**Background**

We build arc-welding cells for small fabrication shops and sell them from a catalogue. Our customers weld frames and brackets by hand and lack welders for repeat work. We need a floor-mounted six-axis industrial robot arm that carries a welding torch. Amplifiers, controller and stop circuit stand in a separate cabinet.

**Goals**

- Carry 6 kg at the tool flange, its centre of mass up to 80 mm in front of the flange and 50 mm to the side.
- Reach at least 1,150 mm from the swivel axis to the wrist centre.
- Travel: swivel ±150°, forearm roll ±160°, wrist bend ±120°, tool twist ±180°.
- Speed: 80°/s on the three main axes, 200°/s on roll and bend, 350°/s on twist.
- Return to a taught point within ±0.2 mm.
- Hold its pose when power is cut, and keep its position count while unplugged.
- Survive a full-speed run into the end of travel on the three main axes. A small part may be replaced afterwards.
- Offer threaded points for a wire feeder and hose bracket.

**Constraints**

- 300 arms a year.
- Tool flange to ISO 9409-1-40-4-M6.
- Existing floor plates have four M16 threads on 340 × 220 mm.
- Supply 200 V three-phase; rated motor power 3,000 W in all.
- Mass at most 180 kg. A shop crane lifts the arm, which must hang level.
- Width across the shoulder at most 600 mm, so that it passes between fixtures.
- Weld spatter and grinding dust all day. The cable connections at the base need IP54, and dust must stay out of the gears.
- All cables run inside the arm past the swivel and the roll joint, and unplug at the base.

---

**What 6 kg at full stretch asks of each joint**

I take the bend axis 150 mm behind the flange. The torch's centre of mass then lies up to 235 mm from it: 6 × 9.81 × 0.235 = 13.8 N m. The wrist's own weight adds about 2.4 N m, so bend and roll need some 16 N m. Twist needs 6 × 9.81 × 0.05 = 2.9 N m.

For the elbow I estimate 53 N m from the torch, 25 from the wrist and 40 from the forearm, 118 N m in all. The shoulder carries about 27 kg beyond the elbow at 440 mm, 117 N m, plus about 24 N m for the lower arm. The swivel lifts nothing, but must accelerate the stretched arm.

**Where the elbow's motor sits**

A motor at the elbow is the simplest layout. Its gear, motor, brake and encoder weigh 8.5 kg before any housing, and would add 8.5 × 9.81 × 0.44 = 37 N m to the shoulder, a quarter more. I put it at the shoulder instead. It turns a 150 mm crank, and a rod as long as the lower arm passes the motion to a 150 mm lever behind the elbow. The two shoulder drives face each other in the column's cheeks.

The price is travel. The crank must stay between 25° and 150° from the lower arm, so the arm never straightens. At 150° the wrist centre is 1,094 mm from the shoulder. The shoulder stands 175 mm ahead of the swivel axis, which gives 1,269 mm.

The rod is loaded hardest at 25°: a 1,000 N m peak gives 1,000 / (0.15 × sin 25°) = 15.8 kN. In the 15 mm pin that is 48 MPa of shear over two planes where its grease hole passes. Bending governs: 7.9 kN on each side, 15 mm from ear to bearing, give about 120 N m, or some 360 MPa if the pin bears it alone. Its heat treatment isn't specified yet and must be chosen for that, with the nut's preload and fatigue, before release. Each rod end has two taper bearings, drawn up solid with picked spacers so that the joint runs without play.

**One flat motor for three axes**

The 600 mm width leaves 186 mm outside each motor seat, which lies 114 mm from the middle. That favours a flat motor. A frameless 115 × 25 mm set giving 4.3 N m, with brake and encoder behind it, takes 146 mm. The shoulder is then 520 mm wide.

Through a 126:1 cycloidal reducer it gives 4.3 × 126 × 0.75 = 406 N m, against about 141 at the shoulder. Its 900 W allow full torque up to 2,000 rpm, or 95°/s at the joint. The brake holds 4 × 126 = 504 N m.

Nine M12 screws join each gear's output to its link. At 45 kN each on a 38 mm radius and a friction of 0.15 they carry 2,300 N m, and 1,540 at 0.10. A blocked motor gives 1,130. The gear bears 2,060 in a collision, at which a friction of 0.10 would let the joint slip. Its faces are bedded in liquid gasket, so their friction must be measured before the screws are settled.

**A swivel that cables can pass through**

A reducer like the shoulder's, with its own main bearing, could carry the turntable, but would leave the cables outside. I use one crossed roller bearing, 250 × 310 × 25 mm, round a reducer that reacts on a post in the base. Two trunk cables, of 15 and 10 mm, roll in a loop round the post and rise through guard tubes inside the bearing.

The stretched arm has an inertia of about 51 kg m². At 400 N m it reaches the required 80°/s in 51 × 1.4 / 400 = 0.18 s. At 110°/s, the fastest that the swivel is driven, it carries 94 J.

At ±171° a buffer meets a steel block. The buffer takes 16 J, and a soft steel tongue bends to take the rest. The tongue is then renewed. Shoulder and linkage run into urethane buffers, and a switch trips before the linkage reaches its own.

**Keeping the wrist short**

A 101 mm motor in line behind the flange would have to start outside the bend gear's 64 mm hub, 32 mm from the axis. With 90 mm for gear and flange the torch then sits 32 + 101 + 90 + 80 = 303 mm out. That is 17.8 N m, and over 20 with the wrist's own weight, more than a 100 W motor gives through 80:1 (0.32 × 80 × 0.75 = 19.2 N m). So both wrist motors lie across the forearm and drive toothed belts under side covers. One belt turns the bend gear, 80:1. The other turns a mitre pair and a 50:1 gear behind the flange. The roll motor sits behind its gear in the elbow housing. All three gears are strain wave sets of one size.

**Leads through a rolling joint**

A slip ring would have to carry motor power and encoder signals side by side. ±180° does not need one. Two 7 mm leads coil round the 40 mm roll shaft, through 960° at a radius of 29.7 mm. Half a turn more or less changes that to 29.7 × 960 / 1,140 = 25.0 mm or 29.7 × 960 / 780 = 36.6 mm. An even coil still clears the shaft by 1.5 mm and the 84 mm bore by 1.9 mm; whether it stays even is to be tested.

The wrist harness rolls behind a sheet guard at the shoulder and runs on through the hollow lower arm. Plugs in column and elbow let each section be changed alone. A battery under the drum's hatch keeps the encoders counting.

**Castings for 300 a year**

Most links are hollow and curved, and 300 a year suits sand casting. Base, flange ring and turntable are cast iron. The crank is ductile iron. Lower arm, rod, elbow housing, forearm and wrist body are aluminium A356, which keeps weight off the shoulder and elbow drives. Casting asks for 1° of draft, even walls (7 mm in the turntable, 9 in the lower arm, 6 in elbow housing and forearm) and stock on every machined face. Shafts, hubs and sleeves are turned. Brackets, lids and the connector box are laser-cut from 2 mm sheet.

Gears, bearings, seals, motor sets, belts and connectors are bought.

**Building and servicing it**

The turntable is built up with flange ring, bearing and swivel gear, then lowered on the base. Lower arm and crank go between the cheeks, and reducers and motors enter from outside. The elbow housing with its roll unit, the rod, the forearm and the wrist follow. The swivel motor lifts out through a well in the column, once the trough cover over it has been cut free of its silicone. Drilled dots at each joint mark its zero.

**Check against the brief**

- Payload: met at rated torque, 16 of 19 N m at bend and roll, on estimated link masses.
- Reach: met, 1,269 mm.
- Travel: met, ±170°, ±180°, ±135° and ±200°.
- Speed: met. Motor ratings give 95°/s on the main axes, 225°/s on roll and bend and 360°/s on twist.
- ±0.2 mm: to be tested.
- Holding pose: met on the main axes, 504 N m against 141 at most. The wrist motors' brakes must hold 0.2 N m, to be tested.
- Position count: battery-backed; to be tested.
- End stops: to be tested.
- Feeder points: met, four M10 on each side of the column and four M4 on the elbow.
- Tool flange and floor holes: met, four M6 on a 40 mm circle and four 18 mm holes on 340 × 220 mm.
- Power: met, 3 × 900 + 3 × 100 = 3,000 W.
- Mass: estimated at 150 kg, to be weighed.
- Level lift: with the lower arm laid back and the forearm 60° up, the centre of mass should lie within 2 mm of the eye bolts' plane. To be tested.
- Width: met, 520 mm.
- IP54 and dust: gaskets at the connector box and lip seals at the gears, to be tested. Grinding dust in the column could short the 200 V plugs and the encoders' board. Four screws therefore press the drum's hatch on a foam gasket, which can be used again when the battery is changed. The trough cover's seat is only 4 mm wide beside the swivel motor's well, too narrow for foam, so that cover is bedded in silicone. Rubber bushes close the slots where the motor cables leave the column. The eight M10 feeder threads run right through the column's 11 mm bosses, two of them close to the 200 V plugs. I won't release the arm before a set screw M10 x 10, set in thread sealant, closes each one that carries no bracket; the model still lacks these screws. The 1 mm slits between the roll joint's two half-round covers would let dust through to the elbow's 200 V plug, so they are filled with silicone. The price is more screws to undo for service, and silicone to cut and renew. These seals are to be tested too. Spatter can burn the cables where they lie exposed: beside the shoulder motors, from the column to the underside of the lower arm, and at the elbow. They need spatter-proof sleeves there, which aren't in the model yet.
- Internal cables and base plugs: met for the arm's own cables. The torch's cable runs outside, which misses the brief if "all cables" includes it. Before release I ask the buyer whether it may stay there, since leading it inside would take wider passages through both joints and a new roll unit.
- Volume: the processes suit 300 a year; not costed.

Weak spots that stay open: roll, bend and twist have no mechanical stops, and past 220° the roll would rub its leads on the bore. The controller's limits for these axes must be set and proved first. Forearm, rod and side covers may keep small casting voids, so their first castings should be X-rayed. Pin spacers, collars and the output hub are fitted to measured parts, which takes time at assembly.

design.py (build123d, millimetres) builds the pieces and their assembly, and ends with product, the parts list, where each made piece names the folder of its shop programs. Its other words: bodies: what moves as one, the first standing still; joins: how the copies of a body hold; joints: a tree, each at 0 in the pose drawn; loops: pins that close a linkage; couples: gears, screws, belts and cables; cables: drawn only; order: each copy with the way it comes from, and how far; show: about six seconds of the product at work; stands: false if it is held, hung or bolted down; mounted: what a wall, door or bench holds; yearly: how many are made in a year; spec: the ratings, loads, sizes and flows of such a product; drives: what moves each axis; tools: tool points with their payload; unit: two parts of one bought reducer or screw; tolerances: datums, sizes and fits that matter, by piece. Part 1 of 5:

FILE: design.py
"""Six-axis 6 kg arc-welding robot with a parallel link. The wrist points toward -x."""

import functools
import math
from collections import namedtuple

from build123d import *


X, Y, Z = Vector(1, 0, 0), Vector(0, 1, 0), Vector(0, 0, 1)
NEAR, FAR = SIDES = (-1, 1)
DRILL_POINT, JIG_POINT = 140, 118

# Machined features. "up" points out of the metal, toward the tool.
Flat = namedtuple("Flat", "at up along length width stock")  # a face, with the stock above it
Ring = namedtuple("Ring", "at up outer inner height spigot", defaults=(0,))  # a round face; spigot: height of the pilot left inside it
Bore = namedtuple("Bore", "at up steps")  # steps: (diameter, depth, diameter as cast)
Slot = namedtuple("Slot", "a b up width height")  # a round-ended pocket with its floor from a to b
Island = namedtuple("Island", "a b up width height")  # a round-ended body that is left standing
Bevel = namedtuple("Bevel", "a b up d")  # the track of a 90 degree chamfer mill whose tip runs from a to b
Undercut = namedtuple("Undercut", "at up d width bore")  # a groove or back face inside a bore
Drilled = namedtuple("Drilled", "at up d depth sink point", defaults=(None, DRILL_POINT))  # sink: a counterbore's (diameter, depth)
Reamed = namedtuple("Reamed", "at up d depth")
Tapped = namedtuple("Tapped", "at up d depth")
Round = namedtuple("Round", "start outside inside crown", defaults=((), 0))  # turned about z, in steps of (diameter, up to z); crown: the last edge's radius
Bearing = namedtuple("Bearing", "name bore outside width grams cone cup", defaults=(0, 0))  # cone, cup: the widths of a taper bearing's rings
Seal = namedtuple("Seal", "bore outside width")
Socket = namedtuple("Socket", "at hole flange pitch screw")
Connector = namedtuple("Connector", "ways pitch rating")  # two rows of crimp contacts
Bracket = namedtuple("Bracket", "half drop connectors")  # drop: from its screws to its shelf; connectors: (kind, x)


def frame(at, up):
    """The plane through a point that faces up; its x follows the piece's x where it can."""
    return Plane(at, x_dir=Y if abs(up.X) > 0.99 else X - up * up.X, z_dir=up)


def circle(at, up, diameter, angles, start=0):
    """Points on a bolt circle: a count, or the angles themselves."""
    angles = [start + 360 * k / angles for k in range(angles)] if isinstance(angles, int) else angles
    return [frame(at, up).from_local_coords(Vector(diameter / 2, 0).rotate(Axis.Z, a)) for a in angles]


def shifted(points, by):
    return [Vector(p) + by for p in points]


def plug_taps(ways):
    """The M4 threads that close the mouths of drilled ways."""
    return [Tapped(way.at, way.up, 4, 4.5) for way in ways]


def zero_mark(at, up):
    """One of two dots that line up across a joint at its zero."""
    return Drilled([at], up, 3, 1, point=JIG_POINT)


# ---------------------------------------------------------------- sizes
DRAFT, LEAD_IN, CHAMFER_REACH = 1, 0.5, 35
EDGE_BREAK = 0.4  # cut edges of castings that a hand meets are broken by this at 45 degrees, and covers and small pieces are tumbled
OUTER_FIT, INNER_FIT, SMALL_FIT = -0.015, 0.01, 0.006  # seats of pressed bearing rings: M7, k5, and those of miniature bearings
WARM_FIT = -0.03  # an outer ring's seat in aluminium that is still tight when 30 C warmer
SLIDING_FIT = 0.02  # the play of a ball bearing's other ring
DOWEL_FIT = -0.02  # the undersize reamer for the hole that keeps a dowel
DOWEL_PLAY = 0.06  # the oversize reamer for a piece that slips over three dowels at once
CLAMP_GAP, SHIM = 0.15, 0.5  # a flange stands off its mate, so that its screws press the ring under it; shims are picked at assembly
COVER_PARTING = Plane.XY.offset(-2)  # covers are cast with this stock under their seat
PITCH = {3: 0.5, 4: 0.7, 5: 0.8, 6: 1, 8: 1.25, 10: 1.5, 12: 1.75, 16: 1.5}
CLINCH_NUTS = {3: (4.2, 6.3, 1.5), 4: (5.4, 7.9, 2), 5: (6.4, 8.7, 2)}  # shank, body, height

# Skeleton and pose
SHOULDER_X, SHOULDER_Z = -175, 510
ARM_LENGTH, LEVER, ROLL_Z, FOREARM_LENGTH, TOOL_Z = 440, 150, 115, 660, 150
ARM_ANGLE, FOREARM_ANGLE, BEND_ANGLE = 29.5, 4, 72

# Main drive, z from the motor's flange face
MOTOR_Y, SWIVEL_MOTOR_Z = 114, 106
MOTOR_PCD, CASE_PCD, OUTPUT_PCD = 165, 146, 76
MOTOR_FLANGE, MOTOR_SPLIT, MOTOR_BACK, BRAKE_BACK, CAP_BACK = 14, 57, 86, 107, 146
CASE_TOP, CASE_SEAT, OUTPUT_HEAD, OUTPUT_FACE = -12, -32, -22, -74
CASE_PILOT, CARRIER_D, MAIN_RATIO = 133, 118, 126
# Nine M12 at 45 kN, in threes between the gear's crankshafts, carry 2,300 N m on degreased faces (friction 0.15; 1,540 at 0.10).
# The blocked motor gives 1,130, and the gear bears 2,060 in a collision. The diamond dowel only clocks the link
OUTPUT_SCREW, OUTPUT_HOLE, OUTPUT_SINK, OUTPUT_DOWEL = 12, 13.5, 19.5, 8
OUTPUT_ANGLES = [middle + aside for middle in (0, 120, 240) for aside in (-33, 0, 33)]
SWIVEL_FLOAT = 1  # the swivel's gear set has no main bearing, and its output floats this far each way
STATOR_Z, BRAKE_Z, ENCODER_SCREW_Z = 19, 63, 122.2
TIE_POINTS = [(x, y, MOTOR_SPLIT) for x in (-63, 63) for y in (-34, 34)]
MOTOR_NOSE = Ring((0, 0, -5), -Z, 124, 0, 3)
MOTOR_FACE = Ring((0, 0, 0), -Z, 186, 109.97, 8, 5)  # spigot 110 and 4 x M8 on 165, servo flange
MOTOR_HOLES = Drilled(circle((0, 0, 0), Z, MOTOR_PCD, 4, 45), -Z, 9, 17)
MOTOR_RIM = Flat((0, 0, MOTOR_SPLIT), Z, X, 152, 152, 3)
MOTOR_SPOTS = [Ring(p, Z, 16, 0, 3) for p in shifted(MOTOR_HOLES.at, Z * MOTOR_FLANGE)]
WINDING_D, WINDING_END, WINDING_GAP = 109.4, 6.5, 1.5  # the pocket round the end winding is machined
STATOR_SEAT = Bore((0, 0, MOTOR_SPLIT), Z, [(125, 5, 108), (115.05, MOTOR_SPLIT - STATOR_Z, 108)])
WINDING_POCKET = Ring((0, 0, STATOR_Z - WINDING_END - 2), Z, WINDING_D + 2 * WINDING_GAP, 78, WINDING_END + 2)
MOTOR_BOSS = Ring((0, 0, 17), Z, 62, 0, 3)
MOTOR_BEARING_SEAT = Bore((0, 0, 17), Z, [(42 + SLIDING_FIT, 12, 28), (35, 25, 28)])
TIE_TAPS = Tapped(TIE_POINTS, Z, 5, 12)
MOTOR_COVER_FACE = Flat((0, 0, MOTOR_SPLIT + CLAMP_GAP), -Z, X, 152, 152, 3)
SHIELD_SEAT = Bore(MOTOR_COVER_FACE.at, -Z, [(125, BRAKE_Z - MOTOR_SPLIT - CLAMP_GAP, 112)])
MOTOR_COVER_TOP = Flat((0, 0, BRAKE_BACK), Z, X, 104, 104, 3)
TIE_HOLES = Drilled(shifted(TIE_POINTS, Z * (MOTOR_BACK - MOTOR_SPLIT)), Z, 5.5, 31, (10, 8))
ENCODER_PASSAGE = Drilled([(0, 0, BRAKE_BACK)], Z, 12, 8)
ENCODER_TAPS = Tapped(circle((0, 0, BRAKE_BACK), Z, 50, 2, 90), Z, 3, 7.5)
CAP_TAPS = Tapped(circle((0, 0, BRAKE_BACK), Z, 80, 3, 60), Z, 3, 7.5)
POWER_OUTLET = Drilled([(73, 0, 73)], X, 10, 17)
CAP_FACE = Flat((12, 0, BRAKE_BACK), -Z, X, 122, 96, 3)
CAP_HOLES = Drilled(CAP_TAPS.at, -Z, 3.4, 6)
ENCODER_OUTLET = Drilled([(68, 0, 130)], X, 16, 7)  # the lead's plug passes
CAP_FLOOR = 3  # shuts the cap's nose where it stands out over the brake step
MOTOR_SEAL, SEAL_TRACK = Seal(18, 35, 7), (-10, 4)  # the track is hardened and plunge-ground; the bearing passes over it
MOTOR_SHAFT = Round(-35, [(13.99, SEAL_TRACK[0]), (MOTOR_SEAL.bore, SEAL_TRACK[1]), (20 + INNER_FIT, 17), (26, STATOR_Z), (24.05, 44), (19, 52),
                          (15 + INNER_FIT, 61), (13.99, 90), (7.99, 125)])
MOTOR_KEYWAYS = [Slot((4, 0, z), (4, 0, z + 11), X, 5, 4) for z in (-28, 67)]  # DIN 6885 A 5 x 5 x 16
DRAW_TAP = Tapped([(0, 0, MOTOR_SHAFT.start)], -Z, 5, 12)
ROTOR_HUB = Round(STATOR_Z - 2, [(76, STATOR_Z), (71.97, 44)], [(60, STATOR_Z), (24, 44)])
END_SHIELD = Round(52, [(124.97, BRAKE_Z)], [(32.02, 61.6), (27, BRAKE_Z)])  # the rear bearing floats against a wave spring
MOTOR_EARTH = Tapped(circle((0, 0, BRAKE_Z), Z, 102, [90]), Z, 4, 7)
BRAKE_TAPS = Tapped(circle((0, 0, BRAKE_Z), Z, 72, 3, 60), Z, 4, 13)
LEAD_PASSAGE = Drilled([(51, 0, BRAKE_Z)], Z, 10, 12)
ADAPTER = Round(CASE_TOP, [(180, 0)], [(CASE_PILOT, -8), (110, -1.5), (115.2, 0)])
MOTOR_TAPS = Tapped(MOTOR_HOLES.at, Z, 8, 15)
ADAPTER_HOLES = Drilled(circle((0, 0, 0), Z, CASE_PCD, 12), Z, 6.6, 13, (11, 7))
GREASE_ANGLES = [105, 255]  # inlet and vent
GREASE_TAPS = Tapped(circle((0, 0, 0), Z, 164, GREASE_ANGLES), Z, 6, 7.5)
GREASE_WAYS = [Drilled([p], Vector(p.X, p.Y).normalized(), 3.3, 37) for p in circle((0, 0, -6), Z, 180, GREASE_ANGLES)]
GREASE_PLUG_TAPS = plug_taps(GREASE_WAYS)

# Base and flange ring
BASE_R, FLANGE_R, NECK_R, FLANGE_END = 182, 208, 183, 157
FOOT_X, FOOT_Y, FOOT_TOP = 189.5, 132, 20.5
BASE_TOP, FLANGE_TOP, NECK_TOP, POST_TOP = 99, 113, 138, SWIVEL_MOTOR_Z + OUTPUT_FACE
BASE_FLOOR, LINER_R, LINER_T, LINERS, DRAIN_PCD = 10, (66, 166), 1, 6, 250  # the trunks slide on the liners
SWIVEL_BEARING, SWIVEL_BEARING_Z = Bearing("crossed roller bearing 250 x 310 x 25, split outer ring with grease groove, sealed below, 150 kN", 250, 310, 25, 5000), 102
SWIVEL_SEAL = Seal(270, 300, 7)
FOOT_POINTS = [(x, y, 0) for x in (-170, 170) for y in (-110, 110)]
BASE_SOLE = Flat((0, 0, 0), -Z, X, 384, 370, 7)
FOOT_HOLES = Drilled(FOOT_POINTS, -Z, 18, 21)  # M16 floor bolts
FOOT_DOWELS = Reamed([(-141, 132, 0), (141, 132, 0)], -Z, 8, 10)
DRAIN_HOLES = Drilled(circle((0, 0, 0), Z, DRAIN_PCD, LINERS), -Z, 6.6, 12)
# The swivel gear's output has no pilot or dowel: it is run in, finds its centre within the screws' 0.75 of play, and is then drawn tight
POST_HOLES = Drilled(circle((0, 0, 0), Z, OUTPUT_PCD, [180 + a for a in OUTPUT_ANGLES]), -Z, OUTPUT_HOLE, 36, (OUTPUT_SINK, 14))
BASE_CREST = Ring((0, 0, SWIVEL_BEARING_Z), Z, 322, 278, 7)
BASE_RIM = Ring((0, 0, BASE_TOP - CLAMP_GAP), Z, 434, 309.95, 10, 3 + CLAMP_GAP)
POST_FACE = Ring((0, 0, POST_TOP), Z, 128, 0, 4)
FOOT_SPOTS = [Ring(p, Z, 30, 0, 4) for p in shifted(FOOT_POINTS, Z * 17)]
BASE_NOTCHES = [Ring(p, Z, 34, 0, 24) for p in shifted(FOOT_POINTS[:2], Z * 76)]  # room for the floor bolts' spanner
RING_ANGLES = [s * a for s in SIDES for a in (45, 55, 70, 100, 130, 160)]
RING_TAPS = Tapped(circle((0, 0, BASE_TOP), Z, 394, RING_ANGLES), Z, 8, 19)
RING_SOLE = Ring((0, 0, BASE_TOP), -Z, 424, 298, 4)
RING_SEAT = Bore((0, 0, BASE_TOP), -Z, [(310, 28, 230), (290, 33, 278)])
RING_MOUTH = Ring((0, 0, BASE_TOP), -Z, 302, 228, 4)
RING_LUGS = circle((0, 0, BASE_TOP + 9), Z, 254, 6)  # they hold the casting until its bore is cut
RING_NOTCHES = [Ring(p, -Z, 34, 0, 16) for p in shifted(FOOT_POINTS[:2], Z * (FLANGE_TOP + 1))]
RING_CREST = Ring((0, 0, NECK_TOP), Z, 372, 280, 4)
RING_SEAL_SEAT = Bore((0, 0, NECK_TOP), Z, [(300, 7, 288)])
RING_HOLES = Drilled(shifted(RING_TAPS.at, Z * (FLANGE_TOP - BASE_TOP)), Z, 9, 15, (14, 8.5))
RING_GREASE_SIDE = X.rotate(Axis.Z, 22)  # above the connector box, in line with the bearing's groove
RING_GREASE_WAY = Reamed([RING_GREASE_SIDE * (NECK_R + 0.2) + Z * (SWIVEL_BEARING_Z + SWIVEL_BEARING.width / 2)], RING_GREASE_SIDE, 6, 30)

# End stops. Every buffer has an M8 stud
BUFFER_D, BUFFER_STUD = 30, 10
BUFFERS = {"Stop buffer": (15, 7.5), "Arm buffer": (25, BUFFER_STUD)}  # height and stud

# Swivel stop: a block keyed into the flange ring and a tongue keyed into the turntable's dog
# A buffer takes 16 J, squeezed by a third. Of the 94 J at full speed and reach the rest bends the tongue's soft neck by 17 degrees, at 6 to 11 kN:
# 16 MPa in the buffer and 800 N m through the gear. A bent tongue is renewed
STOP_R, STOP_Z, STOP_WIDTH, STOP_PITCH, STOP_ANGLE = 201, 130, 26, 36, 171
TONGUE_SEAT, TONGUE_HALF, TONGUE_NECK = 178, 8, 11
BLOCK, TONGUE = STOPS = ("block", "tongue")
STOP_HEIGHTS, STOP_FEET, STOP_GRIPS = {BLOCK: 45, TONGUE: 63}, {BLOCK: 14, TONGUE: 10}, {BLOCK: 3.5, TONGUE: 6}
BUFFER_FACE = TONGUE_HALF + BUFFERS["Stop buffer"][0]
STOP_TAPS = Tapped([(-STOP_R, s * STOP_PITCH / 2, BASE_RIM.at[2]) for s in SIDES], Z, 10, 19)
STOP_NOTCH = Slot(*STOP_TAPS.at, Z, STOP_WIDTH, STOP_FEET[BLOCK] + 1)
STOP_BODIES = {stop: Island((0, -STOP_PITCH / 2, 0), (0, STOP_PITCH / 2, 0), Z, STOP_WIDTH - 0.1, STOP_HEIGHTS[stop]) for stop in STOPS}
STOP_SOLE = Flat((0, 0, 0), -Z, Y, 66, 40, 7)
STOP_CRESTS = {stop: Flat((0, 0, STOP_HEIGHTS[stop]), Z, Y, 66, 40, 1) for stop in STOPS}
STOP_HOLES = {stop: Drilled([(0, s * STOP_PITCH / 2, STOP_FEET[stop]) for s in SIDES], Z, 11, STOP_FEET[stop] + 0.5, (17, STOP_FEET[stop] - STOP_GRIPS[stop])) for stop in STOPS}
BLOCK_FLANKS = [Slot(*[Vector(r, s * (BUFFER_FACE - 15), STOP_FEET[BLOCK]).rotate(Axis.Z, s * STOP_ANGLE) + X * STOP_R for r in (STOP_R - 21, STOP_R + 19)],
                     Z, 30, STOP_HEIGHTS[BLOCK] - STOP_FEET[BLOCK]) for s in SIDES]  # square to the buffer that meets them
TONGUE_FLANKS = [Slot(*[(x, s * (TONGUE_HALF + 15), STOP_FEET[TONGUE]) for x in (-18, 18)], Z, 30, STOP_HEIGHTS[TONGUE] - STOP_FEET[TONGUE]) for s in SIDES]
TONGUE_GROOVES = {face: [Slot(*[(-face / 2, s * (TONGUE_NECK / 2 + 6), z) for z in (16.5, 27)], X * face, 12, 13.5) for s in SIDES] for face in SIDES}
STOP_DRAW_TAP = Tapped([(0, 0, STOP_HEIGHTS[BLOCK])], Z, 8, 10)  # to draw the block from its notch
TONGUE_TAPS = {s: Tapped([(0, s * TONGUE_HALF, TONGUE_SEAT - STOP_Z)], Y * s, 8, 2 * TONGUE_HALF + 3) for s in SIDES}  # the two mouths of one thread

# Connector box, IP54: hood, frame and gland plate are TIG-welded all round and bedded on the base in liquid gasket; the lid seats on the hood's edge
BOX_SEAT, BOX_BACK, BOX_HALF, BOX_LOW, SHEET, SHEET_R, SHEET_HOLE = 190, 284, 90, 6, 2, 2, 5
BOX_TOP, BOX_INSIDE = BASE_TOP + SHEET, BOX_HALF - SHEET
LID_GASKET_T, LID_GASKET_GAP, SOCKET_GASKET_T, SOCKET_GASKET_GAP = 3, 2, 1, 0.8
FRAME_BACK, FRAME_WINDOW = BOX_BACK - LID_GASKET_GAP, (-71, 71, 19, 91, 4)
BOX_FACE = Flat((BOX_SEAT, 0, 54), X, Y, 180, 104, 4)
BOX_TAPS = Tapped([(BOX_SEAT, y, z) for y in (-65, 65) for z in (36, 70)], X, 4, 10)
EARTH_Z, EARTH_WINDOW = 86, (96, 14)
BASE_EARTH = Tapped([(BOX_SEAT, y, EARTH_Z) for y in (24, -8, -40)], X, 4, 7)  # for the supply, the box and the lid
BOX_STUD = Drilled([(212, BOX_HALF, 80)], Y, 4, SHEET + 1)  # flush earth studs M4
LID_STUD = Drilled([(BOX_BACK + SHEET, -38, 26)], X, 4, SHEET + 1)
GLAND_Z, GLAND_THREAD, GLAND_HEIGHT = 53, 25, 30
TRUNK_D, HARNESS_D, ROLL_LEAD_D = {NEAR: 10, FAR: 15}, 12, 7  # signal and power trunk, wrist harness, the two leads through the roll joint
HARNESS_WAY = 28  # the wrist harness's plugs pass one behind the other, and a split bush closes the hole
GLANDS = {s: (BOX_SEAT, s * 32, GLAND_Z) for s in SIDES}
LID_NUTS = Drilled([(FRAME_BACK, y, z) for y in (-79, 79) for z in (22, 85)], X, CLINCH_NUTS[4][0], SHEET + 1)
LID_HOLES = Drilled(shifted(LID_NUTS.at, X * (LID_GASKET_GAP + SHEET)), X, SHEET_HOLE, SHEET + 1)
SOCKETS = {NEAR: Socket((BOX_BACK + SHEET, -34, 56), 42, 50.8, 39.7, 3), FAR: Socket((BOX_BACK + SHEET, 34, 56), 54, 63.5, 49.2, 4)}  # MIL-DTL-5015 shells 28 and 36
SOCKET_HOLES = [Drilled([socket.at], X, socket.hole, SHEET + 1) for socket in SOCKETS.values()]
SOCKET_NUTS = {s: Drilled([Vector(socket.at) + Vector(0, a, b) * socket.pitch / 2 for a in SIDES for b in SIDES], X, CLINCH_NUTS[socket.screw][0], SHEET + 1)
               for s, socket in SOCKETS.items()}

# Plug brackets in the column and the elbow housing: x along their screws, y toward the plugs, z from the wall
CONNECTORS = {"Motor": Connector(6, 4.2, "600 V 13 A"), "Harness": Connector(16, 3, "600 V 5 A"), "Wrist": Connector(12, 3, "600 V 5 A"), "Signal": Connector(10, 2, "100 V 3 A")}
COLUMN_BRACKET = Bracket(54, 40, [("Motor", -42), ("Motor", -20), ("Motor", 2), ("Harness", 32)])  # the three motor plugs are coded unlike each other
ELBOW_BRACKET = Bracket(32, 14, [("Wrist", -13), ("Signal", 13)])
JUNCTION_PITCH, BRACKET_TOP, SHELF_DEPTH, SHELF_ROW = 46, 9, 35, 25
SOCKET_WALL, SOCKET_CUTOUT, SOCKET_TAIL, PLUG_TOP = 1, 1.1, 14, 18
BRACKET_NUTS = Drilled([(s * JUNCTION_PITCH / 2, 0, SHEET) for s in SIDES], Z, CLINCH_NUTS[5][0], SHEET + 1)

# P-clips of the wrist harness
P_CLIP_D = 12  # diameter of the cable, pipe or hose that it holds
P_CLIP_W = 12  # width of the steel band
P_CLIP_T = 0.8  # thickness of the band
P_CLIP_LINER = 1.5  # thickness of the rubber under the band
P_CLIP_BEND = 1.5  # inner radius of the upper leg's bend
P_CLIP_HOLE = 5.3  # screw hole
P_CLIP_HX = 13.5  # from the bundle's axis to the screw
P_CLIP_END = 19.5  # from the bundle's axis to the legs' end
P_CLIP_RUN = 5.93  # straight rubber on the lower leg
P_CLIP_ARC = 289  # how far the rubber goes round the loop
P_CLIP_WIDE = 14.4  # width over the rubber
CLIP_RISE, CLIP_LEGS = P_CLIP_D / 2 + P_CLIP_LINER + P_CLIP_T, 2 * P_CLIP_T + 0.2  # heights of the cable's axis and of the screw's seat

# Turntable
DRUM_R, DRUM_LOW, DRUM_FLOOR, DRUM_TOP, TURNTABLE_WALL = 185, 140, 149, 230, 7
COLUMN_HALF, TROUGH_HALF, TROUGH_Z, LEDGE_Z = 132, 68, 295, 409
COLUMN = [(221, -164, 88), (378, -218, 3), (412, -230, 3)]  # z, front x, rear x
COLUMN_BLEND = [(-4, 8), (-1, 2.5), (6, -0.5)]  # height over the drum, and how far the column's foot spreads there
CHEEK_R, CHEEK_PLATE, CHEEK_Y = 98, 88, 112
BOSS_POINTS, BOSS_Y = [(x, z) for x in (-112, -32) for z in (275, 365)], 136
DOG_BACK, DOG_HALF = 218, 45
HATCH_X, HATCH_HALF, HATCH_Z = (86, 174), 66, 231
HUB_END = Ring((0, 0, SWIVEL_BEARING_Z + CLAMP_GAP), -Z, 284, 196, 6)
HUB_SEAT = Ring((0, 0, 127), -Z, 292, 249.98, 25, 25 - CLAMP_GAP)
HUB_LAND = Ring((0, 0, DRUM_LOW), -Z, 373, 270, 13, 13)
HUB_BORE = Bore(HUB_END.at, -Z, [(222, 6, 212)])
HUB_TAPS = Tapped(circle(HUB_END.at, Z, 236, 12, 15), -Z, 6, 14)
CHEEK_FACE = {s: Ring((SHOULDER_X, s * CHEEK_Y, SHOULDER_Z), Y * s, 203, 160, 3) for s in SIDES}
CHEEK_BORE = {s: Bore(CHEEK_FACE[s].at, Y * s, [(182, 30, 124), (CASE_PILOT, 46, 124)]) for s in SIDES}
CHEEK_TAPS = {s: Tapped(circle((SHOULDER_X, s * (MOTOR_Y + CASE_SEAT), SHOULDER_Z), Y * s, CASE_PCD, 12), Y * s, 6, 16.5) for s in SIDES}
BOSS_TAPS = {s: Tapped([(x, s * BOSS_Y, z) for x, z in BOSS_POINTS], Y * s, 10, 16) for s in SIDES}
BOSS_FACES = {s: [Ring(p, Y * s, 40, 0, 3) for p in BOSS_TAPS[s].at] for s in SIDES}
DOG_SPOT = {s: Ring((203, s * (DOG_HALF - 3), 184), Y * s, 22, 0, 4) for s in SIDES}
DOG_TAP = {s: Tapped([DOG_SPOT[s].at], Y * s, 8, 12) for s in SIDES}  # for a zone switch's cam
DOG_STOP_TAPS = Tapped([(STOP_R, s * STOP_PITCH / 2, TONGUE_SEAT) for s in SIDES], -Z, 10, 19)
DOG_POCKET = Slot(*DOG_STOP_TAPS.at, -Z, STOP_WIDTH, STOP_FEET[TONGUE] + 1)
HATCH_TAPS = Tapped([(x, y, HATCH_Z) for x in (102, 158) for y in (-56, 56)], Z, 4, 8)
# Transport pose: lower arm laid fully back, forearm 60 degrees up. The centre of mass is then within 2 of the eyes' plane and 112 under them
EYE_TAPS = [Tapped([(-17, s * 111, LEDGE_Z - 1.9)], Z.rotate(Axis.X, -s * DRAFT), 12, 23) for s in SIDES]
WELL, WELL_R, BAY_FRONT, BAY_HALF, BAY_TOP = (-80, 76.5, -76, 76), 95, -96, 82, 392  # the swivel motor lifts through the well and leaves the bay backward
SLOPE_X, SLOPE_ANGLE, SLOPE_LENGTH = 46, 61.5, 72  # the trough cover runs on down the column's back, and is bedded in silicone all round
SLOPE = Plane(Location((SLOPE_X, 0, TROUGH_Z), (0, SLOPE_ANGLE, 0)))
TROUGH_TAPS = Tapped([(-87, s * 60, TROUGH_Z) for s in SIDES], Z, 4, 9)
SLOPE_TAPS = Tapped([SLOPE.from_local_coords((60, s * 73, 0)) for s in SIDES], SLOPE.z_dir, 4, 8)
SLOT_BUSH_AT = [(-74, s * 103, LEDGE_Z - 2.5) for s in SIDES]  # where the cables of the shoulder's two motors leave the column
SLOT_BUSH_BORES = [(-6, 7), (7, 5)]  # x and diameter: power and encoder
COLUMN_JUNCTION = Location((-8, COLUMN_HALF - TURNTABLE_WALL, 245), (90, 0, 0))  # its plugs are reached through the well
COLUMN_JUNCTION_HOLES = Drilled([(COLUMN_JUNCTION * Pos(s * JUNCTION_PITCH / 2, 0, -TURNTABLE_WALL)).position for s in SIDES], Y, 5.5, 8)
BUFFER_Y = -47  # the lower arm meets these buffers 1 degree past each end of its range
SHOULDER_STOP_TAPS = [Tapped([(-48, BUFFER_Y, 455)], Z, 8, 12), Tapped([(-170, BUFFER_Y, 313)], X.rotate(Axis.Y, -151), 8, 12)]
GUARD_Y, GUARD_FOOT = 42, (-78, 24, 22)  # a wall between the crank and the harness's lane; the foot's ends and its edge
GUARD_TOP = [(-12, 378, 8), (-34, 402, 8), (-116, 410, 8), (-160, 310, 8)]
LANE_Y = GUARD_Y + CLIP_RISE
HARNESS_HOLE = Drilled([(2, LANE_Y + 9, TROUGH_Z + SHEET)], Z, HARNESS_WAY, SHEET + 1)
GUARD_NUTS = Drilled([(x, 30, TROUGH_Z + SHEET) for x in (-66, 12)], Z, CLINCH_NUTS[4][0], SHEET + 1)
GUARD_CLIP_NUT = Drilled([(-42, GUARD_Y, 370)], Y, CLINCH_NUTS[5][0], SHEET + 1)
SWIVEL_PLATE = Round(CASE_TOP, [(268, -4), (221.96, 0)], [(CASE_PILOT, -5.2), *ADAPTER.inside[1:]])
PLATE_HOLES = Drilled(circle((0, 0, CASE_TOP), Z, 236, 12, 15), -Z, 6.6, 9)
PLATE_TAPS = Tapped(circle((0, 0, CASE_TOP), Z, CASE_PCD, 12), -Z, 6, 14.5)
TUBE_R, TUBE_ANGLE, TUBE_BORE = 95, 10, 20
TUBE_SEATS = Reamed(circle((0, 0, CASE_TOP), Z, 2 * TUBE_R, [180 + s * TUBE_ANGLE for s in SIDES]), -Z, 25, 13)
GUARD_TUBE = Round(-22, [(24.85, 12), (29, 14)], [(TUBE_BORE, 14)])  # its collar lies between the plate and the turntable's hub
PLATE_GREASE_ANGLES, STANDPIPE = [157.5, 67.5], 80  # standpipes bring the inlet up to the hatch and the vent to the well
PLATE_GREASE_TAPS = Tapped(circle((0, 0, 0), Z, 200, PLATE_GREASE_ANGLES), Z, 6, 7.5)
PLATE_GREASE_WAYS = [Drilled([p], Vector(p.X, p.Y).normalized(), 5, 68.5) for p in circle((0, 0, -8), Z, 268, PLATE_GREASE_ANGLES)]
PLATE_EARTH = Tapped([(-52, -86, 0)], Z, 4, 7)
BOARD_SIZE, BOARD_X, BOARD_Y, BATTERY_Y, STANDOFF = (56, 54, 1.6), 129, 14, -18, 8
BOARD_HOLES, BATTERY_HOLES = [(x, y) for x in (-23.5, 23.5) for y in (-22.5, 22.5)], [(x, BATTERY_Y) for x in (-22, 22)]
BOARD_SOCKETS = {"trunk": (0, 0), "swivel": (-16, 14), "shoulder": (0, 14), "elbow": (16, 14), "wrist": (0, -13), "battery": (20, 0)}
STANDOFF_POINTS = [(x, y + BOARD_Y) for x, y in BOARD_HOLES] + BATTERY_HOLES
TRAY_SIZE, TRAY_POST = (57, 84), 15  # board and battery stand on the drum's floor, headers up, and the hatch lifts off alone
TRAY_TAPS = Tapped([(BOARD_X, s * 20, DRUM_FLOOR) for s in SIDES], Z, 4, 8)

# Lower arm, x from the shoulder to the elbow
ARM_HUB_R, ARM_END_R, ARM_HALF, BEAM_HALF, ARM_WALL = 82, 49, 65, 55, 9
HUB_STEP, FORK_STEP, CRANK_SLOT, FORK_SLOT = 93, 330, 21, 42
OUTPUT_Y = MOTOR_Y + OUTPUT_FACE
ARM_HUB_FACE = {s: Flat((10, s * ARM_HALF, 0), Y * s, Z, 170, 190, 3) for s in SIDES}
ARM_HUB_BORE = {NEAR: Bore((0, -ARM_HALF, 0), -Y, [(140, 22, 110), (CARRIER_D, 25, 44)]),
                FAR: Bore((0, ARM_HALF, 0), Y, [(140, 22, 110), (125 + 2 * OUTER_FIT, 41.7, 110), (118, 46, 110)])}
INSERT_THREAD, INSERT_LENGTH = 16, 18  # steel inserts for the output's screws; they strip at over 60 kN
ARM_TAPS = Tapped(circle((0, -OUTPUT_Y, 0), -Y, OUTPUT_PCD, OUTPUT_ANGLES), -Y, INSERT_THREAD, 22.5)
ARM_DOWEL = Reamed([(-OUTPUT_PCD / 2, -OUTPUT_Y, 0)], -Y, OUTPUT_DOWEL + 1.5 * DOWEL_FIT, 14)
FORK_FACE = {s: Flat((ARM_LENGTH, s * ARM_HALF, 0), Y * s, Z, 100, 100, 3) for s in SIDES}
FORK_BORE = {s: Bore(FORK_FACE[s].at, Y * s, [(47 + OUTER_FIT, 15, 36), (42, 25, 36)]) for s in SIDES}
ELBOW_CAP_PCD = 80
FORK_TAPS = {s: Tapped(circle(FORK_FACE[s].at, Y * s, ELBOW_CAP_PCD, 3), Y * s, 4, 10) for s in SIDES}
ARM_LUG_FACES = [Ring((x, 0, z), -Z, 30, 0, 23) for x, z in ((140, -29), (200, -31), (260, -33), (305, -34.5))]  # lugs hold the casting and are milled off
SWITCH_AT, SWITCH_PITCH, SWITCH_ROLLER = (303, 44, -32), 18, (285, 19, -46.5)
ARM_INLET_SPOT = Ring((226, 31, -28.5), -Z, HARNESS_WAY + 6, 0, 4)
ARM_INLET = Drilled([ARM_INLET_SPOT.at], -Z, HARNESS_WAY, 13, point=180)
ARM_EARTH_SPOT = Slot((204, 43, -28), (180, 43, -28), -Z, 11, 4)
ARM_EARTH = Tapped([(198, 43, -28)], -Z, 4, 7)
ARM_CLIP_SPOT = Slot((0, LANE_Y - P_CLIP_HX, -79.5), (0, 62, -79.5), -Z, 18, 4)
ARM_CLIP_TAP = Tapped([ARM_CLIP_SPOT.a], -Z, 5, 10)
# The crank's eye and the elbow housing's nose meet these buffers at 24.2 and 150.8 degrees; 45 J squeeze one by 9, and metal is clear from 20.5 to 155
LINK_STOP_SEATS = [Ring((x, 0, z), -Z, 38, 0, 20) for x, z in ((137, -10.5), (305, -15.2))]
LINK_STOP_TAPS = [Tapped([seat.at], -Z, 8, BUFFER_STUD + 3) for seat in LINK_STOP_SEATS]
FORK_RELIEFS = [Slot((128, s * 24.5, -23.5), (166, s * 24.5, -23.5), -Z, 15, 7) for s in SIDES]
ROLLER_RELIEF = Slot((284, 20, -29), (296, 20, -29), -Z, 22, 6)
ROD_RELIEF = Slot((326, 0, -34.5), (346, 0, -34.5), -Z, 26, 4)
SWITCH_TAPS = Tapped([Vector(SWITCH_AT) + X * s * SWITCH_PITCH / 2 for s in SIDES], -Z, 4, 15)
SWITCH_PAD = Slot(*SWITCH_TAPS.at, -Z, 23, 3)
ARM_BEARING = Bearing("thin section bearing 100 x 125 x 13, radial, clearance C3, 18.3 kN", 100, 125, 13, 310)
ELBOW_BEARING, ELBOW_SEAL = Bearing("single row taper roller bearing 25 x 47 x 15, 27 kN", 25, 47, 15, 110, 15, 11.5), Seal(30, 42, 7)
ELBOW_SHAFT = Round(-74, [(24, -66), (21.6, -62), (24.99, ARM_HALF), (33, 75)])  # M24 x 1.5 at its start
ELBOW_SPANNER = 27  # it holds the shaft's head while the nut is turned
ELBOW_SHAFT_FLATS = [Slot(*[(x, s * (ELBOW_SPANNER / 2 + 6), ARM_HALF + 2) for x in (-12, 12)], Z, 12, 8) for s in SIDES]
ELBOW_SPACER = Round(0, [(30, 10)], [(25.02, 10)])  # picked by length to set the preload; the seal's lip holds it until the shaft is in
ELBOW_CAP = Round(-1.5, [(46.9, 0), (94, 7), (62, 21)], [(44, 2), (42, 14)], 5)  # its spigot leaves the room that the cage of a 32005 asks for
ELBOW_CAP_HOLES = Drilled(circle((0, 0, 7), Z, ELBOW_CAP_PCD, 3), Z, 4.5, 8, (8, 4))

# Crank and link rod
EYE_R, EYE_HALF, CRANK_HALF, ROD_HALF, ROD_GAP, PIN_GRIP = 26, 18, 18, 30, 38, 26
CRANK_FLAT, CRANK_FLAT_ANGLE = 44, 65  # room for the rod when the linkage is wide open
ROD_DOG, ROD_DOG_HALF = (138, 190, 2, 11.7), 18  # it works the overtravel switch
PIN_BEARING, PIN_SHOULDER = Bearing("taper roller bearing 30202, 15 x 35 x 11.75, 15.1 kN", 15, 35, 11.75, 55, 11, 10), 2.25
PIN_SEAL = Seal(28, 35, 4)  # lips outward, so that fresh grease drives the old out
CRANK_FACE = {s: Flat((0, s * CRANK_HALF, 0), Y * s, X, 100, 100, 3) for s in SIDES}
CRANK_EYE_FACE = {s: Ring((LEVER, s * EYE_HALF, 0), Y * s, 54, 0, 3) for s in SIDES}
EYE_BORE = {s: Bore((LEVER, s * EYE_HALF, 0), Y * s, [(35 + OUTER_FIT, EYE_HALF - PIN_SHOULDER, 0), (30, EYE_HALF + 1, 0)]) for s in SIDES}
CRANK_PILOT = Bore((0, CRANK_HALF, 0), Y, [(40, 5, 30)])
CRANK_TAPS = Tapped(circle((0, CRANK_HALF, 0), Y, OUTPUT_PCD, OUTPUT_ANGLES), Y, OUTPUT_SCREW, 20)
CRANK_DOWEL = Reamed([(-OUTPUT_PCD / 2, CRANK_HALF, 0)], Y, OUTPUT_DOWEL + DOWEL_FIT, 14)
CRANK_SPACER = Round(14, [(39.98, CRANK_HALF), (100 - SLIDING_FIT, 37), (107, OUTPUT_Y), (39.98, 44)])
SPACER_HOLES = Drilled(circle((0, 0, OUTPUT_Y), Z, OUTPUT_PCD, OUTPUT_ANGLES), Z, OUTPUT_HOLE, 23)
SPACER_DOWEL = Reamed([(-OUTPUT_PCD / 2, 0, OUTPUT_Y)], Z, OUTPUT_DOWEL, 23)
ROD_ENDS = (0, ARM_LENGTH)
ROD_FACES = {s: [Flat((x + way * 13, s * ROD_HALF, 0), Y * s, X, 86, 63, 3) for x, way in zip(ROD_ENDS, (1, -1))] for s in SIDES}
ROD_SINKS = {s: [Bore((x, s * ROD_HALF, 0), Y * s, [(42, ROD_HALF - PIN_GRIP, 0)]) for x in ROD_ENDS] for s in SIDES}
ROD_HOLES = Reamed([(x, PIN_GRIP, 0) for x in ROD_ENDS], Y, 15, 2 * PIN_GRIP + 2)
ROD_EAR = (373, 12)
ROD_SIDE_TAP = Tapped([(ROD_EAR[0], 11, ROD_EAR[1])], Y, 8, 25)  # for a shipping brace
ROD_SLOTS = [Slot((x - way * 28, 0, -28), (x + way * 22, 0, -28), Z, ROD_GAP, 56) for x, way in zip(ROD_ENDS, (1, -1))]
ROD_MOUTH = Ring((-35, 0, -16), Z, ROD_GAP + 6, 0, 32)  # lead-ins: the lower fork is pushed on endwise, the upper one is swung up
ROD_BEVELS = [Bevel(*[(ARM_LENGTH + x, s * (ROD_GAP / 2 - 2), 23) for x in (22, -20)], Z, 12) for s in SIDES]
# The nut draws ears, collars, inner rings and spacer solid. A bearing may be 0.2 over its width, so two things are picked in steps of 0.02:
# the spacer, 5.9 to 6.7, to set the preload, and then the collars, 4.7 to 5.1, to bring the stack 0.02 to 0.04 under the measured fork
LINK_PIN = Round(-34, [(12, -28), (10.4, -25.5), (14.99, PIN_GRIP), (32, ROD_HALF)])  # M12 x 1 at its start
CONE_FRONT = PIN_SHOULDER + PIN_BEARING.width - PIN_BEARING.cone
PIN_SPACER = Round(-CONE_FRONT, [(21, -1.6), (29.4, 1.6), (21, CONE_FRONT)], [(16.2, CONE_FRONT)])  # its ends clear the cages, and its rim centres it in the eye
PIN_COLLAR = Round(PIN_SHOULDER + PIN_BEARING.width, [(PIN_SEAL.bore, ROD_GAP / 2 - 0.01)], [(15.02, ROD_GAP / 2 - 0.01)])
PIN_NUT_T = 8
PIN_NUT = Round(0, [(32, PIN_NUT_T)], [(12, PIN_NUT_T)])
PIN_NIPPLE_SEAT = Reamed([(0, 0, ROD_HALF)], Z, 6, 7.5)
PIN_GREASE_WAY = Drilled(PIN_NIPPLE_SEAT.at, Z, 4, ROD_HALF + 1.5)
PIN_GREASE_PORT = Drilled([(0, 7.5, 0)], Y, 2, 7)  # on the pin's neutral plane
SPACER_GREASE_PORTS = [Drilled([(0, s * 14.7, 0)], Y * s, 1.5, 7.5) for s in SIDES]
PIN_SPANNER_HOLES = Drilled(circle((0, 0, ROD_HALF), Z, 22, 2), Z, 4, 2.5)
NUT_SPANNER_HOLES = Drilled(circle((0, 0, PIN_NUT_T), Z, 22, 2), Z, 4, 4)

# Elbow housing, from the elbow axis
HOUSING_FRONT, HOUSING_BACK, HOUSING_LOW, HOUSING_HALF, HOUSING_WALL = -83, 205, 52, 62, 6
KEEL_HALF, KEEL_LOW, KEEL_ANGLE, LUG_HALF, NOSE_D = 38, 12, 59.5, 40, 122
STOP_NOSE, STOP_NOSE_HALF = (LEVER - 7.3, -13.1, 18), 11  # it lies inside the rod's fork
SPLIT_ANGLE, COVER_START = 25, 4
SPLIT = Plane(Location((-10, 0, 162), (0, SPLIT_ANGLE, 0)))
COVER_SEATS = [(x, y, seat) for x, seat in ((45, 10), (180, 50)) for y in (-48, 48)]
SIDE_PLATE, SIDE_PLATE_AT, SIDE_PLATE_Y = (100, 50, 1.5), (-22, 107), 62.5
SIDE_PLATE_HOLES = [(x, z) for x in (-43, 43) for z in (-18, 18)]
NOSE_PCD, LEAD_WAY_R, LEAD_WAY = 104, 51, (13, 17)  # the roll leads' plugs pass a slot: its width, and its length between centres
HOUSING_FACE = Flat((HOUSING_FRONT, 0, 114), -X, Y, 128, 128, 4)
HOUSING_BORE = Bore((HOUSING_FRONT, 0, ROLL_Z), -X, [(84, 16, 76)])
HOUSING_TAPS = Tapped(circle(HOUSING_BORE.at, -X, NOSE_PCD, 6), -X, 6, 16.5)
HOUSING_PASSAGE = Slot(*[(HOUSING_FRONT + 17, s * LEAD_WAY[1] / 2, ROLL_Z - LEAD_WAY_R) for s in SIDES], -X, LEAD_WAY[0], 17)
SPLIT_FACE = Flat(SPLIT.from_local_coords((COVER_START + 119.5, 0, 0)), SPLIT.z_dir, Y, 130, 240, 7)
SPLIT_TAPS = Tapped([SPLIT.from_local_coords((x, y, 0)) for x, y, _ in COVER_SEATS], SPLIT.z_dir, 5, 12)
SIDE_PAD = {s: Flat((SIDE_PLATE_AT[0], s * SIDE_PLATE_Y, SIDE_PLATE_AT[1]), Y * s, X, 106, 63, 3) for s in SIDES}
SIDE_TAPS = {s: Tapped([Vector(SIDE_PAD[s].at) + (x, 0, z) for x, z in SIDE_PLATE_HOLES], Y * s, 4, 8.5) for s in SIDES}
JUNCTION_AT = Location((66, HOUSING_WALL - HOUSING_HALF, 103), (0, SPLIT_ANGLE, 0)) * Rot(-90, 0, 180)
JUNCTION_HOLES = Drilled([(JUNCTION_AT * Pos(s * JUNCTION_PITCH / 2, 0, -HOUSING_WALL)).position for s in SIDES], -Y, 5.5, 7)
TOP_PAD = Flat((-55, 0, 177), Z, X, 58, 48, 3)  # for a wire feeder's bracket
TOP_TAPS = Tapped([Vector(TOP_PAD.at) + (x, y, 0) for x in (-20, 20) for y in (-16, 16)], Z, 4, 8)
LUG_FACE = {s: Ring((0, s * LUG_HALF, 0), Y * s, 46, 0, 3) for s in SIDES}
LUG_HOLE = Reamed([(0, LUG_HALF, 0)], Y, 25, 84)
SKIRT_SCALLOP = {s: Ring((LEVER, s * 29, 0), Y * s, 38, 0, 10) for s in SIDES}
KEEL_SLOTS = [Slot((108, s * (EYE_HALF + 8.25), 31), (182, s * (EYE_HALF + 8.25), 31), -Z, 16.5, 58) for s in SIDES]
HOUSING_INLET = Drilled([(-62.4, 0, 28)], X.rotate(Axis.Y, 90 + KEEL_ANGLE), HARNESS_WAY, 13, point=180)
REAR_COVER_FACE = Flat((122, 0, 0), -Z, X, 246, 130, 3)
REAR_COVER_HOLES = [Drilled([(x, y, 0)], -Z, 5.5, seat + 1) for x, y, seat in COVER_SEATS]
REAR_COVER_SINKS = [Ring(p, Z, 11, 0, 23) for p in COVER_SEATS]

# Strain wave set 17, z from the circular spline's seat, and the 100 W wrist motor
SPLINE_D, SPLINE_W, SPLINE_PCD, CUP_DEPTH, CUP_BOSS, CUP_PCD, HUB_TOP, SET_SCREW_Z = 60, 6.5, 54, 21.4, 3.6, 19, 11.1, 8.8
ROLL_RATIO, BEND_RATIO, TWIST_RATIO = 80, 80, 50
SMALL_MOTOR_PCD, SMALL_MOTOR_LENGTH, SHAFT_FLAT = 46, 101, 3.5
CUP_CLAMP = Round(-6, [(10.98, 0), (27, 4)], [(6, 0), (9 - SMALL_FIT, 4)])
CUP_SCREW, CUP_HOLE = 5, 5.5  # six M5 at 10.5 kN, all in steel, carry 90 N m at a friction of 0.15 (60 at 0.10); the gear bears 87 in a collision
CUP_CLAMP_HOLES = Drilled(circle((0, 0, 4), Z, CUP_PCD, 6), Z, CUP_HOLE, 5)
CUP_DOWEL_PCD, CUP_DOWEL_ANGLES = 21, [90, 210, 330]  # the dowels clock the cup; its boss is ordered so drilled
INPUT_SEAL = Seal(8, 18, 4)

# Roll unit, z forward from the housing's face. All four bearing rings are tight, which takes 0.03 of the clearances of 0.037 and 0.05.
# The locknut draws the pair back to back with 1.5 kN; as the nose warms, its growth in length makes up for that in its bores
ROLL_REAR_BEARING, ROLL_REAR_Z = Bearing("ball bearing 6908-2RS, 40 x 62 x 12, clearance C4, 13.7 kN", 40, 62, 12, 112), 26.5
ROLL_FRONT_BEARING, ROLL_FRONT_Z = Bearing("ball bearing 6913-2RS, 65 x 90 x 13, clearance C4, 17.4 kN", 65, 90, 13, 210), 134
NOSE_LENGTH, NOSE_LAND, NOSE_WAIST, COIL_ROOM, ROLL_SEAT, ROLL_MOTOR_Z = 150, 119, 92, 84, -4.5, -24.5
NOSE = Round(0, [(NOSE_D, 3), (NOSE_LAND, 14), (NOSE_WAIST, 130), (NOSE_LAND, 147), (NOSE_D, NOSE_LENGTH)],
             [(64, ROLL_REAR_Z), (ROLL_REAR_BEARING.outside + WARM_FIT, ROLL_REAR_Z + ROLL_REAR_BEARING.width), (57, 41.5), (COIL_ROOM, ROLL_FRONT_Z),
              (ROLL_FRONT_BEARING.outside + WARM_FIT, NOSE_LENGTH)])
NOSE_HOLES = Drilled(circle((0, 0, 0), Z, NOSE_PCD, 6, 30), -Z, 6.6, 15)
NOSE_PASSAGE = Slot(*[(-LEAD_WAY_R, s * LEAD_WAY[1] / 2, 15) for s in SIDES], -Z, LEAD_WAY[0], 15)
NOSE_ACCESS = Drilled(shifted(NOSE_HOLES.at, Z * NOSE_LENGTH), Z, 8, 21)  # for the key; the screws are laid in from the side
NOSE_SEAT_TAPS = Tapped(circle((0, 0, 0), Z, 73, 8), -Z, 4, 12)
SPLINE_SEAT = Round(-8, [(83.97, 0), (63.99, 10)], [(SPLINE_D, ROLL_SEAT), (46, 10)])  # both its faces are bedded in liquid gasket
SEAT_SPLINE_TAPS = Tapped(circle((0, 0, ROLL_SEAT), Z, SPLINE_PCD, 12), -Z, 3, 7)
SEAT_HOLES = Drilled(shifted(NOSE_SEAT_TAPS.at[1::2], Z * SPLINE_SEAT.start), -Z, 4.5, 9, (8, 4.5))
SEAT_PASSAGES = Drilled(shifted(NOSE_SEAT_TAPS.at[::2], Z * SPLINE_SEAT.start), -Z, 4.5, 9)  # for the motor mount's screws
NOSE_CAP_TAPS = Tapped(circle((0, 0, NOSE_LENGTH), Z, 111, 6, 52), Z, 4, 8)
NOSE_WINDOW = Slot((-36, 0, 43), (-36, 0, 64), -X, 36, 11)
NOSE_COVER_Z, NOSE_COVER_T, NOSE_COVER_ANGLE = (3.5, 146.5), 1.5, 179  # silicone fills the two slits, 1 mm wide
NOSE_COVER_HOLE, NOSE_SCREW_ANGLE, NOSE_SCREW_Z = 3.8, 68, (9, 136)
NOSE_COVER_TAPS = [Tapped([p + Z * z for z in NOSE_SCREW_Z], p.normalized(), 3, 6)
                   for p in circle((0, 0, 0), Z, NOSE_LAND, [half + s * NOSE_SCREW_ANGLE for half in (0, 180) for s in SIDES])]
ROLL_SEAL = Seal(70, 90, 10)
SEAL_CAP = Round(147, [(89.93, NOSE_LENGTH + CLAMP_GAP), (NOSE_D, 163)], [(84, 153), (90, 163)])
SEAL_CAP_HOLES = Drilled(shifted(NOSE_CAP_TAPS.at, Z * 13), Z, 4.5, 14, (8, 3))
ROLL_SHAFT = Round(ROLL_SEAT + CUP_DEPTH, [(40, 25.5), (37.6, 28.5), (40 + INNER_FIT, ROLL_FRONT_Z - 1), (65 + INNER_FIT, 147), (69.98, 168)])  # M40 x 1.5 at its start
COIL_R, COIL_Z, COIL_PITCH = 29.7, 48.5, 18  # the two leads lie side by side in a loose coil round the shaft
TWIN_R, TWIN_D, TWIN_PITCH, NECK_ANGLES = 18, 22, 8, [s * a for s in SIDES for a in (30, 90, 135)]  # the leads and their plugs pass the shaft's head off its axis
ROLL_SHAFT_PASSAGE = Ring((-TWIN_R, 0, 121), Z, TWIN_D, 0, 47)
ROLL_SHAFT_TAPS = Tapped(circle((0, 0, 168), Z, 56, NECK_ANGLES), Z, 6, 11)

ROLL_SHAFT_DOWEL = Reamed([(28, 0, 168)], Z, 5 + DOWEL_FIT, 8)
ROLL_SHAFT_PILOT = Reamed([(0, 0, ROLL_SHAFT.start)], -Z, 11, 4)
ROLL_CUP_TAPS = Tapped(circle((0, 0, ROLL_SHAFT.start), Z, CUP_PCD, 6), -Z, CUP_SCREW, 8)
ROLL_CUP_DOWELS = Reamed(circle((0, 0, ROLL_SHAFT.start), -Z, CUP_DOWEL_PCD, CUP_DOWEL_ANGLES), -Z, 3 + DOWEL_FIT, 5.6)
MOUNT_SEAL_Z = -20.5
MOTOR_MOUNT = Round(ROLL_MOTOR_Z, [(82, SPLINE_SEAT.start)], [(30, -21.7), (14, MOUNT_SEAL_Z), (INPUT_SEAL.outside, MOUNT_SEAL_Z + INPUT_SEAL.width), (SPLINE_D, SPLINE_SEAT.start)])
MOUNT_HOLES = Drilled(shifted(NOSE_SEAT_TAPS.at[::2], Z * ROLL_MOTOR_Z), -Z, 4.5, 17.5)
MOUNT_TAPS = Tapped(circle((0, 0, ROLL_MOTOR_Z), Z, SMALL_MOTOR_PCD, 2, 45), -Z, 4, 7.5)
MOUNT_ACCESS = [Drilled([Vector(41, 0, ROLL_SEAT - SET_SCREW_Z).rotate(Axis.Z, 45)], X.rotate(Axis.Z, 45), 3.3, 12)]  # for the set screw's key
MOUNT_PLUG_TAPS = plug_taps(MOUNT_ACCESS)
MOUNT_GREASE_TAPS = Tapped(circle((0, 0, ROLL_MOTOR_Z), Z, 53, 2, 90), -Z, 4, 10)  # inlet and vent, reached behind the side plates

# Forearm, from the wrist centre
FOREARM_R, FOREARM_HALF, FOREARM_WALL, CHEEK_GAP, THROAT, FOREARM_BOX, FOREARM_END = 52, 54, 6, 39, 122, 370, 412
SIDE_COVER_DEPTH, SIDE_COVER_WALL, SIDE_COVER_SEAT = 23, 4, 8
SIDE_COVER_POINTS = [(x, z) for x in (0, 125, 240, 358) for z in (-45, 45)]
MOTOR_X = {NEAR: 180, FAR: 285}  # belts of 450 and 660
CARRIER_PCD, THROAT_WINDOW = 72, 70  # the window lets a driver reach the roll shaft's screws
FOREARM_FACE = {s: Flat((160, s * FOREARM_HALF, 0), Y * s, X, 428, 110, 3) for s in SIDES}
FOREARM_BORE = {s: Bore((0, s * FOREARM_HALF, 0), Y * s, [(80.2, 5, 56), (64, 17, 56)]) for s in SIDES}
CARRIER_TAPS = {s: Tapped(circle((0, s * 49, 0), Y * s, CARRIER_PCD, 8, 22.5), Y * s, 3, 11.5) for s in SIDES}
SIDE_COVER_TAPS = {s: Tapped([(x, s * FOREARM_HALF, z) for x, z in SIDE_COVER_POINTS], Y * s, 4, 10) for s in SIDES}
MOTOR_PLATE, MOTOR_PLATE_SLOTS = (60, 76, 4), [(x, y) for x in (-19, 19) for y in (-31, 31)]
MOTOR_PLATE_TAPS = Tapped(circle((0, 0, MOTOR_PLATE[2]), Z, SMALL_MOTOR_PCD, 2, 45), Z, 4, 6)
FOREARM_PLATE_TAPS = {s: Tapped([(MOTOR_X[s] + x, s * FOREARM_HALF, z) for x, z in MOTOR_PLATE_SLOTS], Y * s, 4, 12) for s in SIDES}
NECK_FACE = Flat((FOREARM_END, 0, 0), X, Y, 108, 108, 4)
NECK_BORE = Bore((FOREARM_END, 0, 0), X, [(70, 3, 34), (42, 19, 34)])
NECK_BACK_FACE = Undercut((FOREARM_END - 14, 0, 0), X, 69, 4, 42)
NECK_HOLES = Drilled(circle((FOREARM_END - 3, 0, 0), X, 56, [90 + a for a in NECK_ANGLES]), X, 6.6, 14)
NECK_PASSAGE = Ring((FOREARM_END - 19, 0, -TWIN_R), X, TWIN_D + 5, 0, 16)
NECK_DOWEL = Reamed([(FOREARM_END - 3, 0, 28)], X, 5, 12)
NECK_FLUTES = [Ring(p, X, 16, 0, 41) for p in circle((FOREARM_BOX + 2, 0, 0), X, 111, 4, 45)]  # room for a key on the seal cap's screws
FOREARM_PADS = [(172, 216), (294, 344)]
SIDE_COVER_FACE = Flat((160, 0, 0), -Z, X, 428, 110, 3)
SIDE_COVER_HOLES = Drilled([(x, y, 0) for x, y in SIDE_COVER_POINTS], -Z, 4.5, 9)
SIDE_COVER_SCALLOPS = [Slot((x, y, SIDE_COVER_SEAT), (x, y * 1.2, SIDE_COVER_SEAT), Z, 12, 16) for x, y in SIDE_COVER_POINTS]
PULLEY_RELIEF_D, PULLEY_RELIEF_DEPTH = 42, 1.5  # the cover's cast floor is milled back over the pulleys of either side
PULLEY_RELIEFS = [Ring((x, 0, SIDE_COVER_DEPTH - SIDE_COVER_WALL + PULLEY_RELIEF_DEPTH), -Z, PULLEY_RELIEF_D, 0, 3) for x in (0, *MOTOR_X.values())]

# Wrist carriers, z outward from the wrist centre
BEND_FLOOR, BELT_Y, PULLEY_TEETH, BELT_PITCH = 21, 66.25, 30, 3
BEND_SEAT, PULLEY_R = BEND_FLOOR + CUP_DEPTH, PULLEY_TEETH * BELT_PITCH / 2 / math.pi
BEND_BEARING = Bearing("thin section bearing 60 x 78 x 10, radial, 11.4 kN", 60, 78, 10, 105)
TWIST_SIDE_BEARING = Bearing("thin section bearing 30 x 42 x 7, radial, 2.9 kN", 30, 42, 7, 26)
BEND_SEAL, TWIST_SIDE_SEAL, CROSS_SEAL = Seal(64, 78, 4), Seal(35, 42, 4), Seal(8, 14, 4)
SPLINE_RING, SPLINE_RING_SEAT, TWIST_SIDE_Z, CROSS_SEAL_Z = (46, 1), (48, 0.75), 25, 33  # an O-ring on each face of the bend gear's circular spline, inside its screws
BEND_CARRIER = Round(23, [(60 - SLIDING_FIT, 33), (63.98, 49), (80, FOREARM_HALF)],
                     [(45, BEND_SEAT - SPLINE_RING_SEAT[1]), (SPLINE_RING_SEAT[0], BEND_SEAT), (SPLINE_D, FOREARM_HALF)])
TWIST_CARRIER = Round(23, [(30 - SLIDING_FIT, TWIST_SIDE_Z + TWIST_SIDE_BEARING.width + SHIM), (TWIST_SIDE_SEAL.bore, 39), (63.98, 49), (80, FOREARM_HALF), (26, 59)],
                      [(16 - SMALL_FIT, 28), (CROSS_SEAL.outside, CROSS_SEAL_Z), (12, 54), (16 - SMALL_FIT, 59)])
BEND_HUB = Round(14.5, [(34, 17), (63.98, BEND_FLOOR)], [(11, BEND_FLOOR)])  # steel for the cup's screws; ten M3 at 3 kN pass 120 N m on to the wrist body
BEND_HUB_ANGLES = [135 + 30 * k for k in range(10)]  # none over the twist shaft's bore
BEND_HUB_HOLES = Drilled(circle((0, 0, BEND_FLOOR), Z, SPLINE_PCD, BEND_HUB_ANGLES), Z, 3.4, 5, (6.5, 2))
BEND_CUP_TAPS = Tapped(circle((0, 0, BEND_FLOOR), Z, CUP_PCD, 6), Z, CUP_SCREW, 8.5)
BEND_CUP_DOWELS = Reamed(circle((0, 0, BEND_FLOOR), Z, CUP_DOWEL_PCD, CUP_DOWEL_ANGLES), Z, 3 + DOWEL_FIT, 7.5)
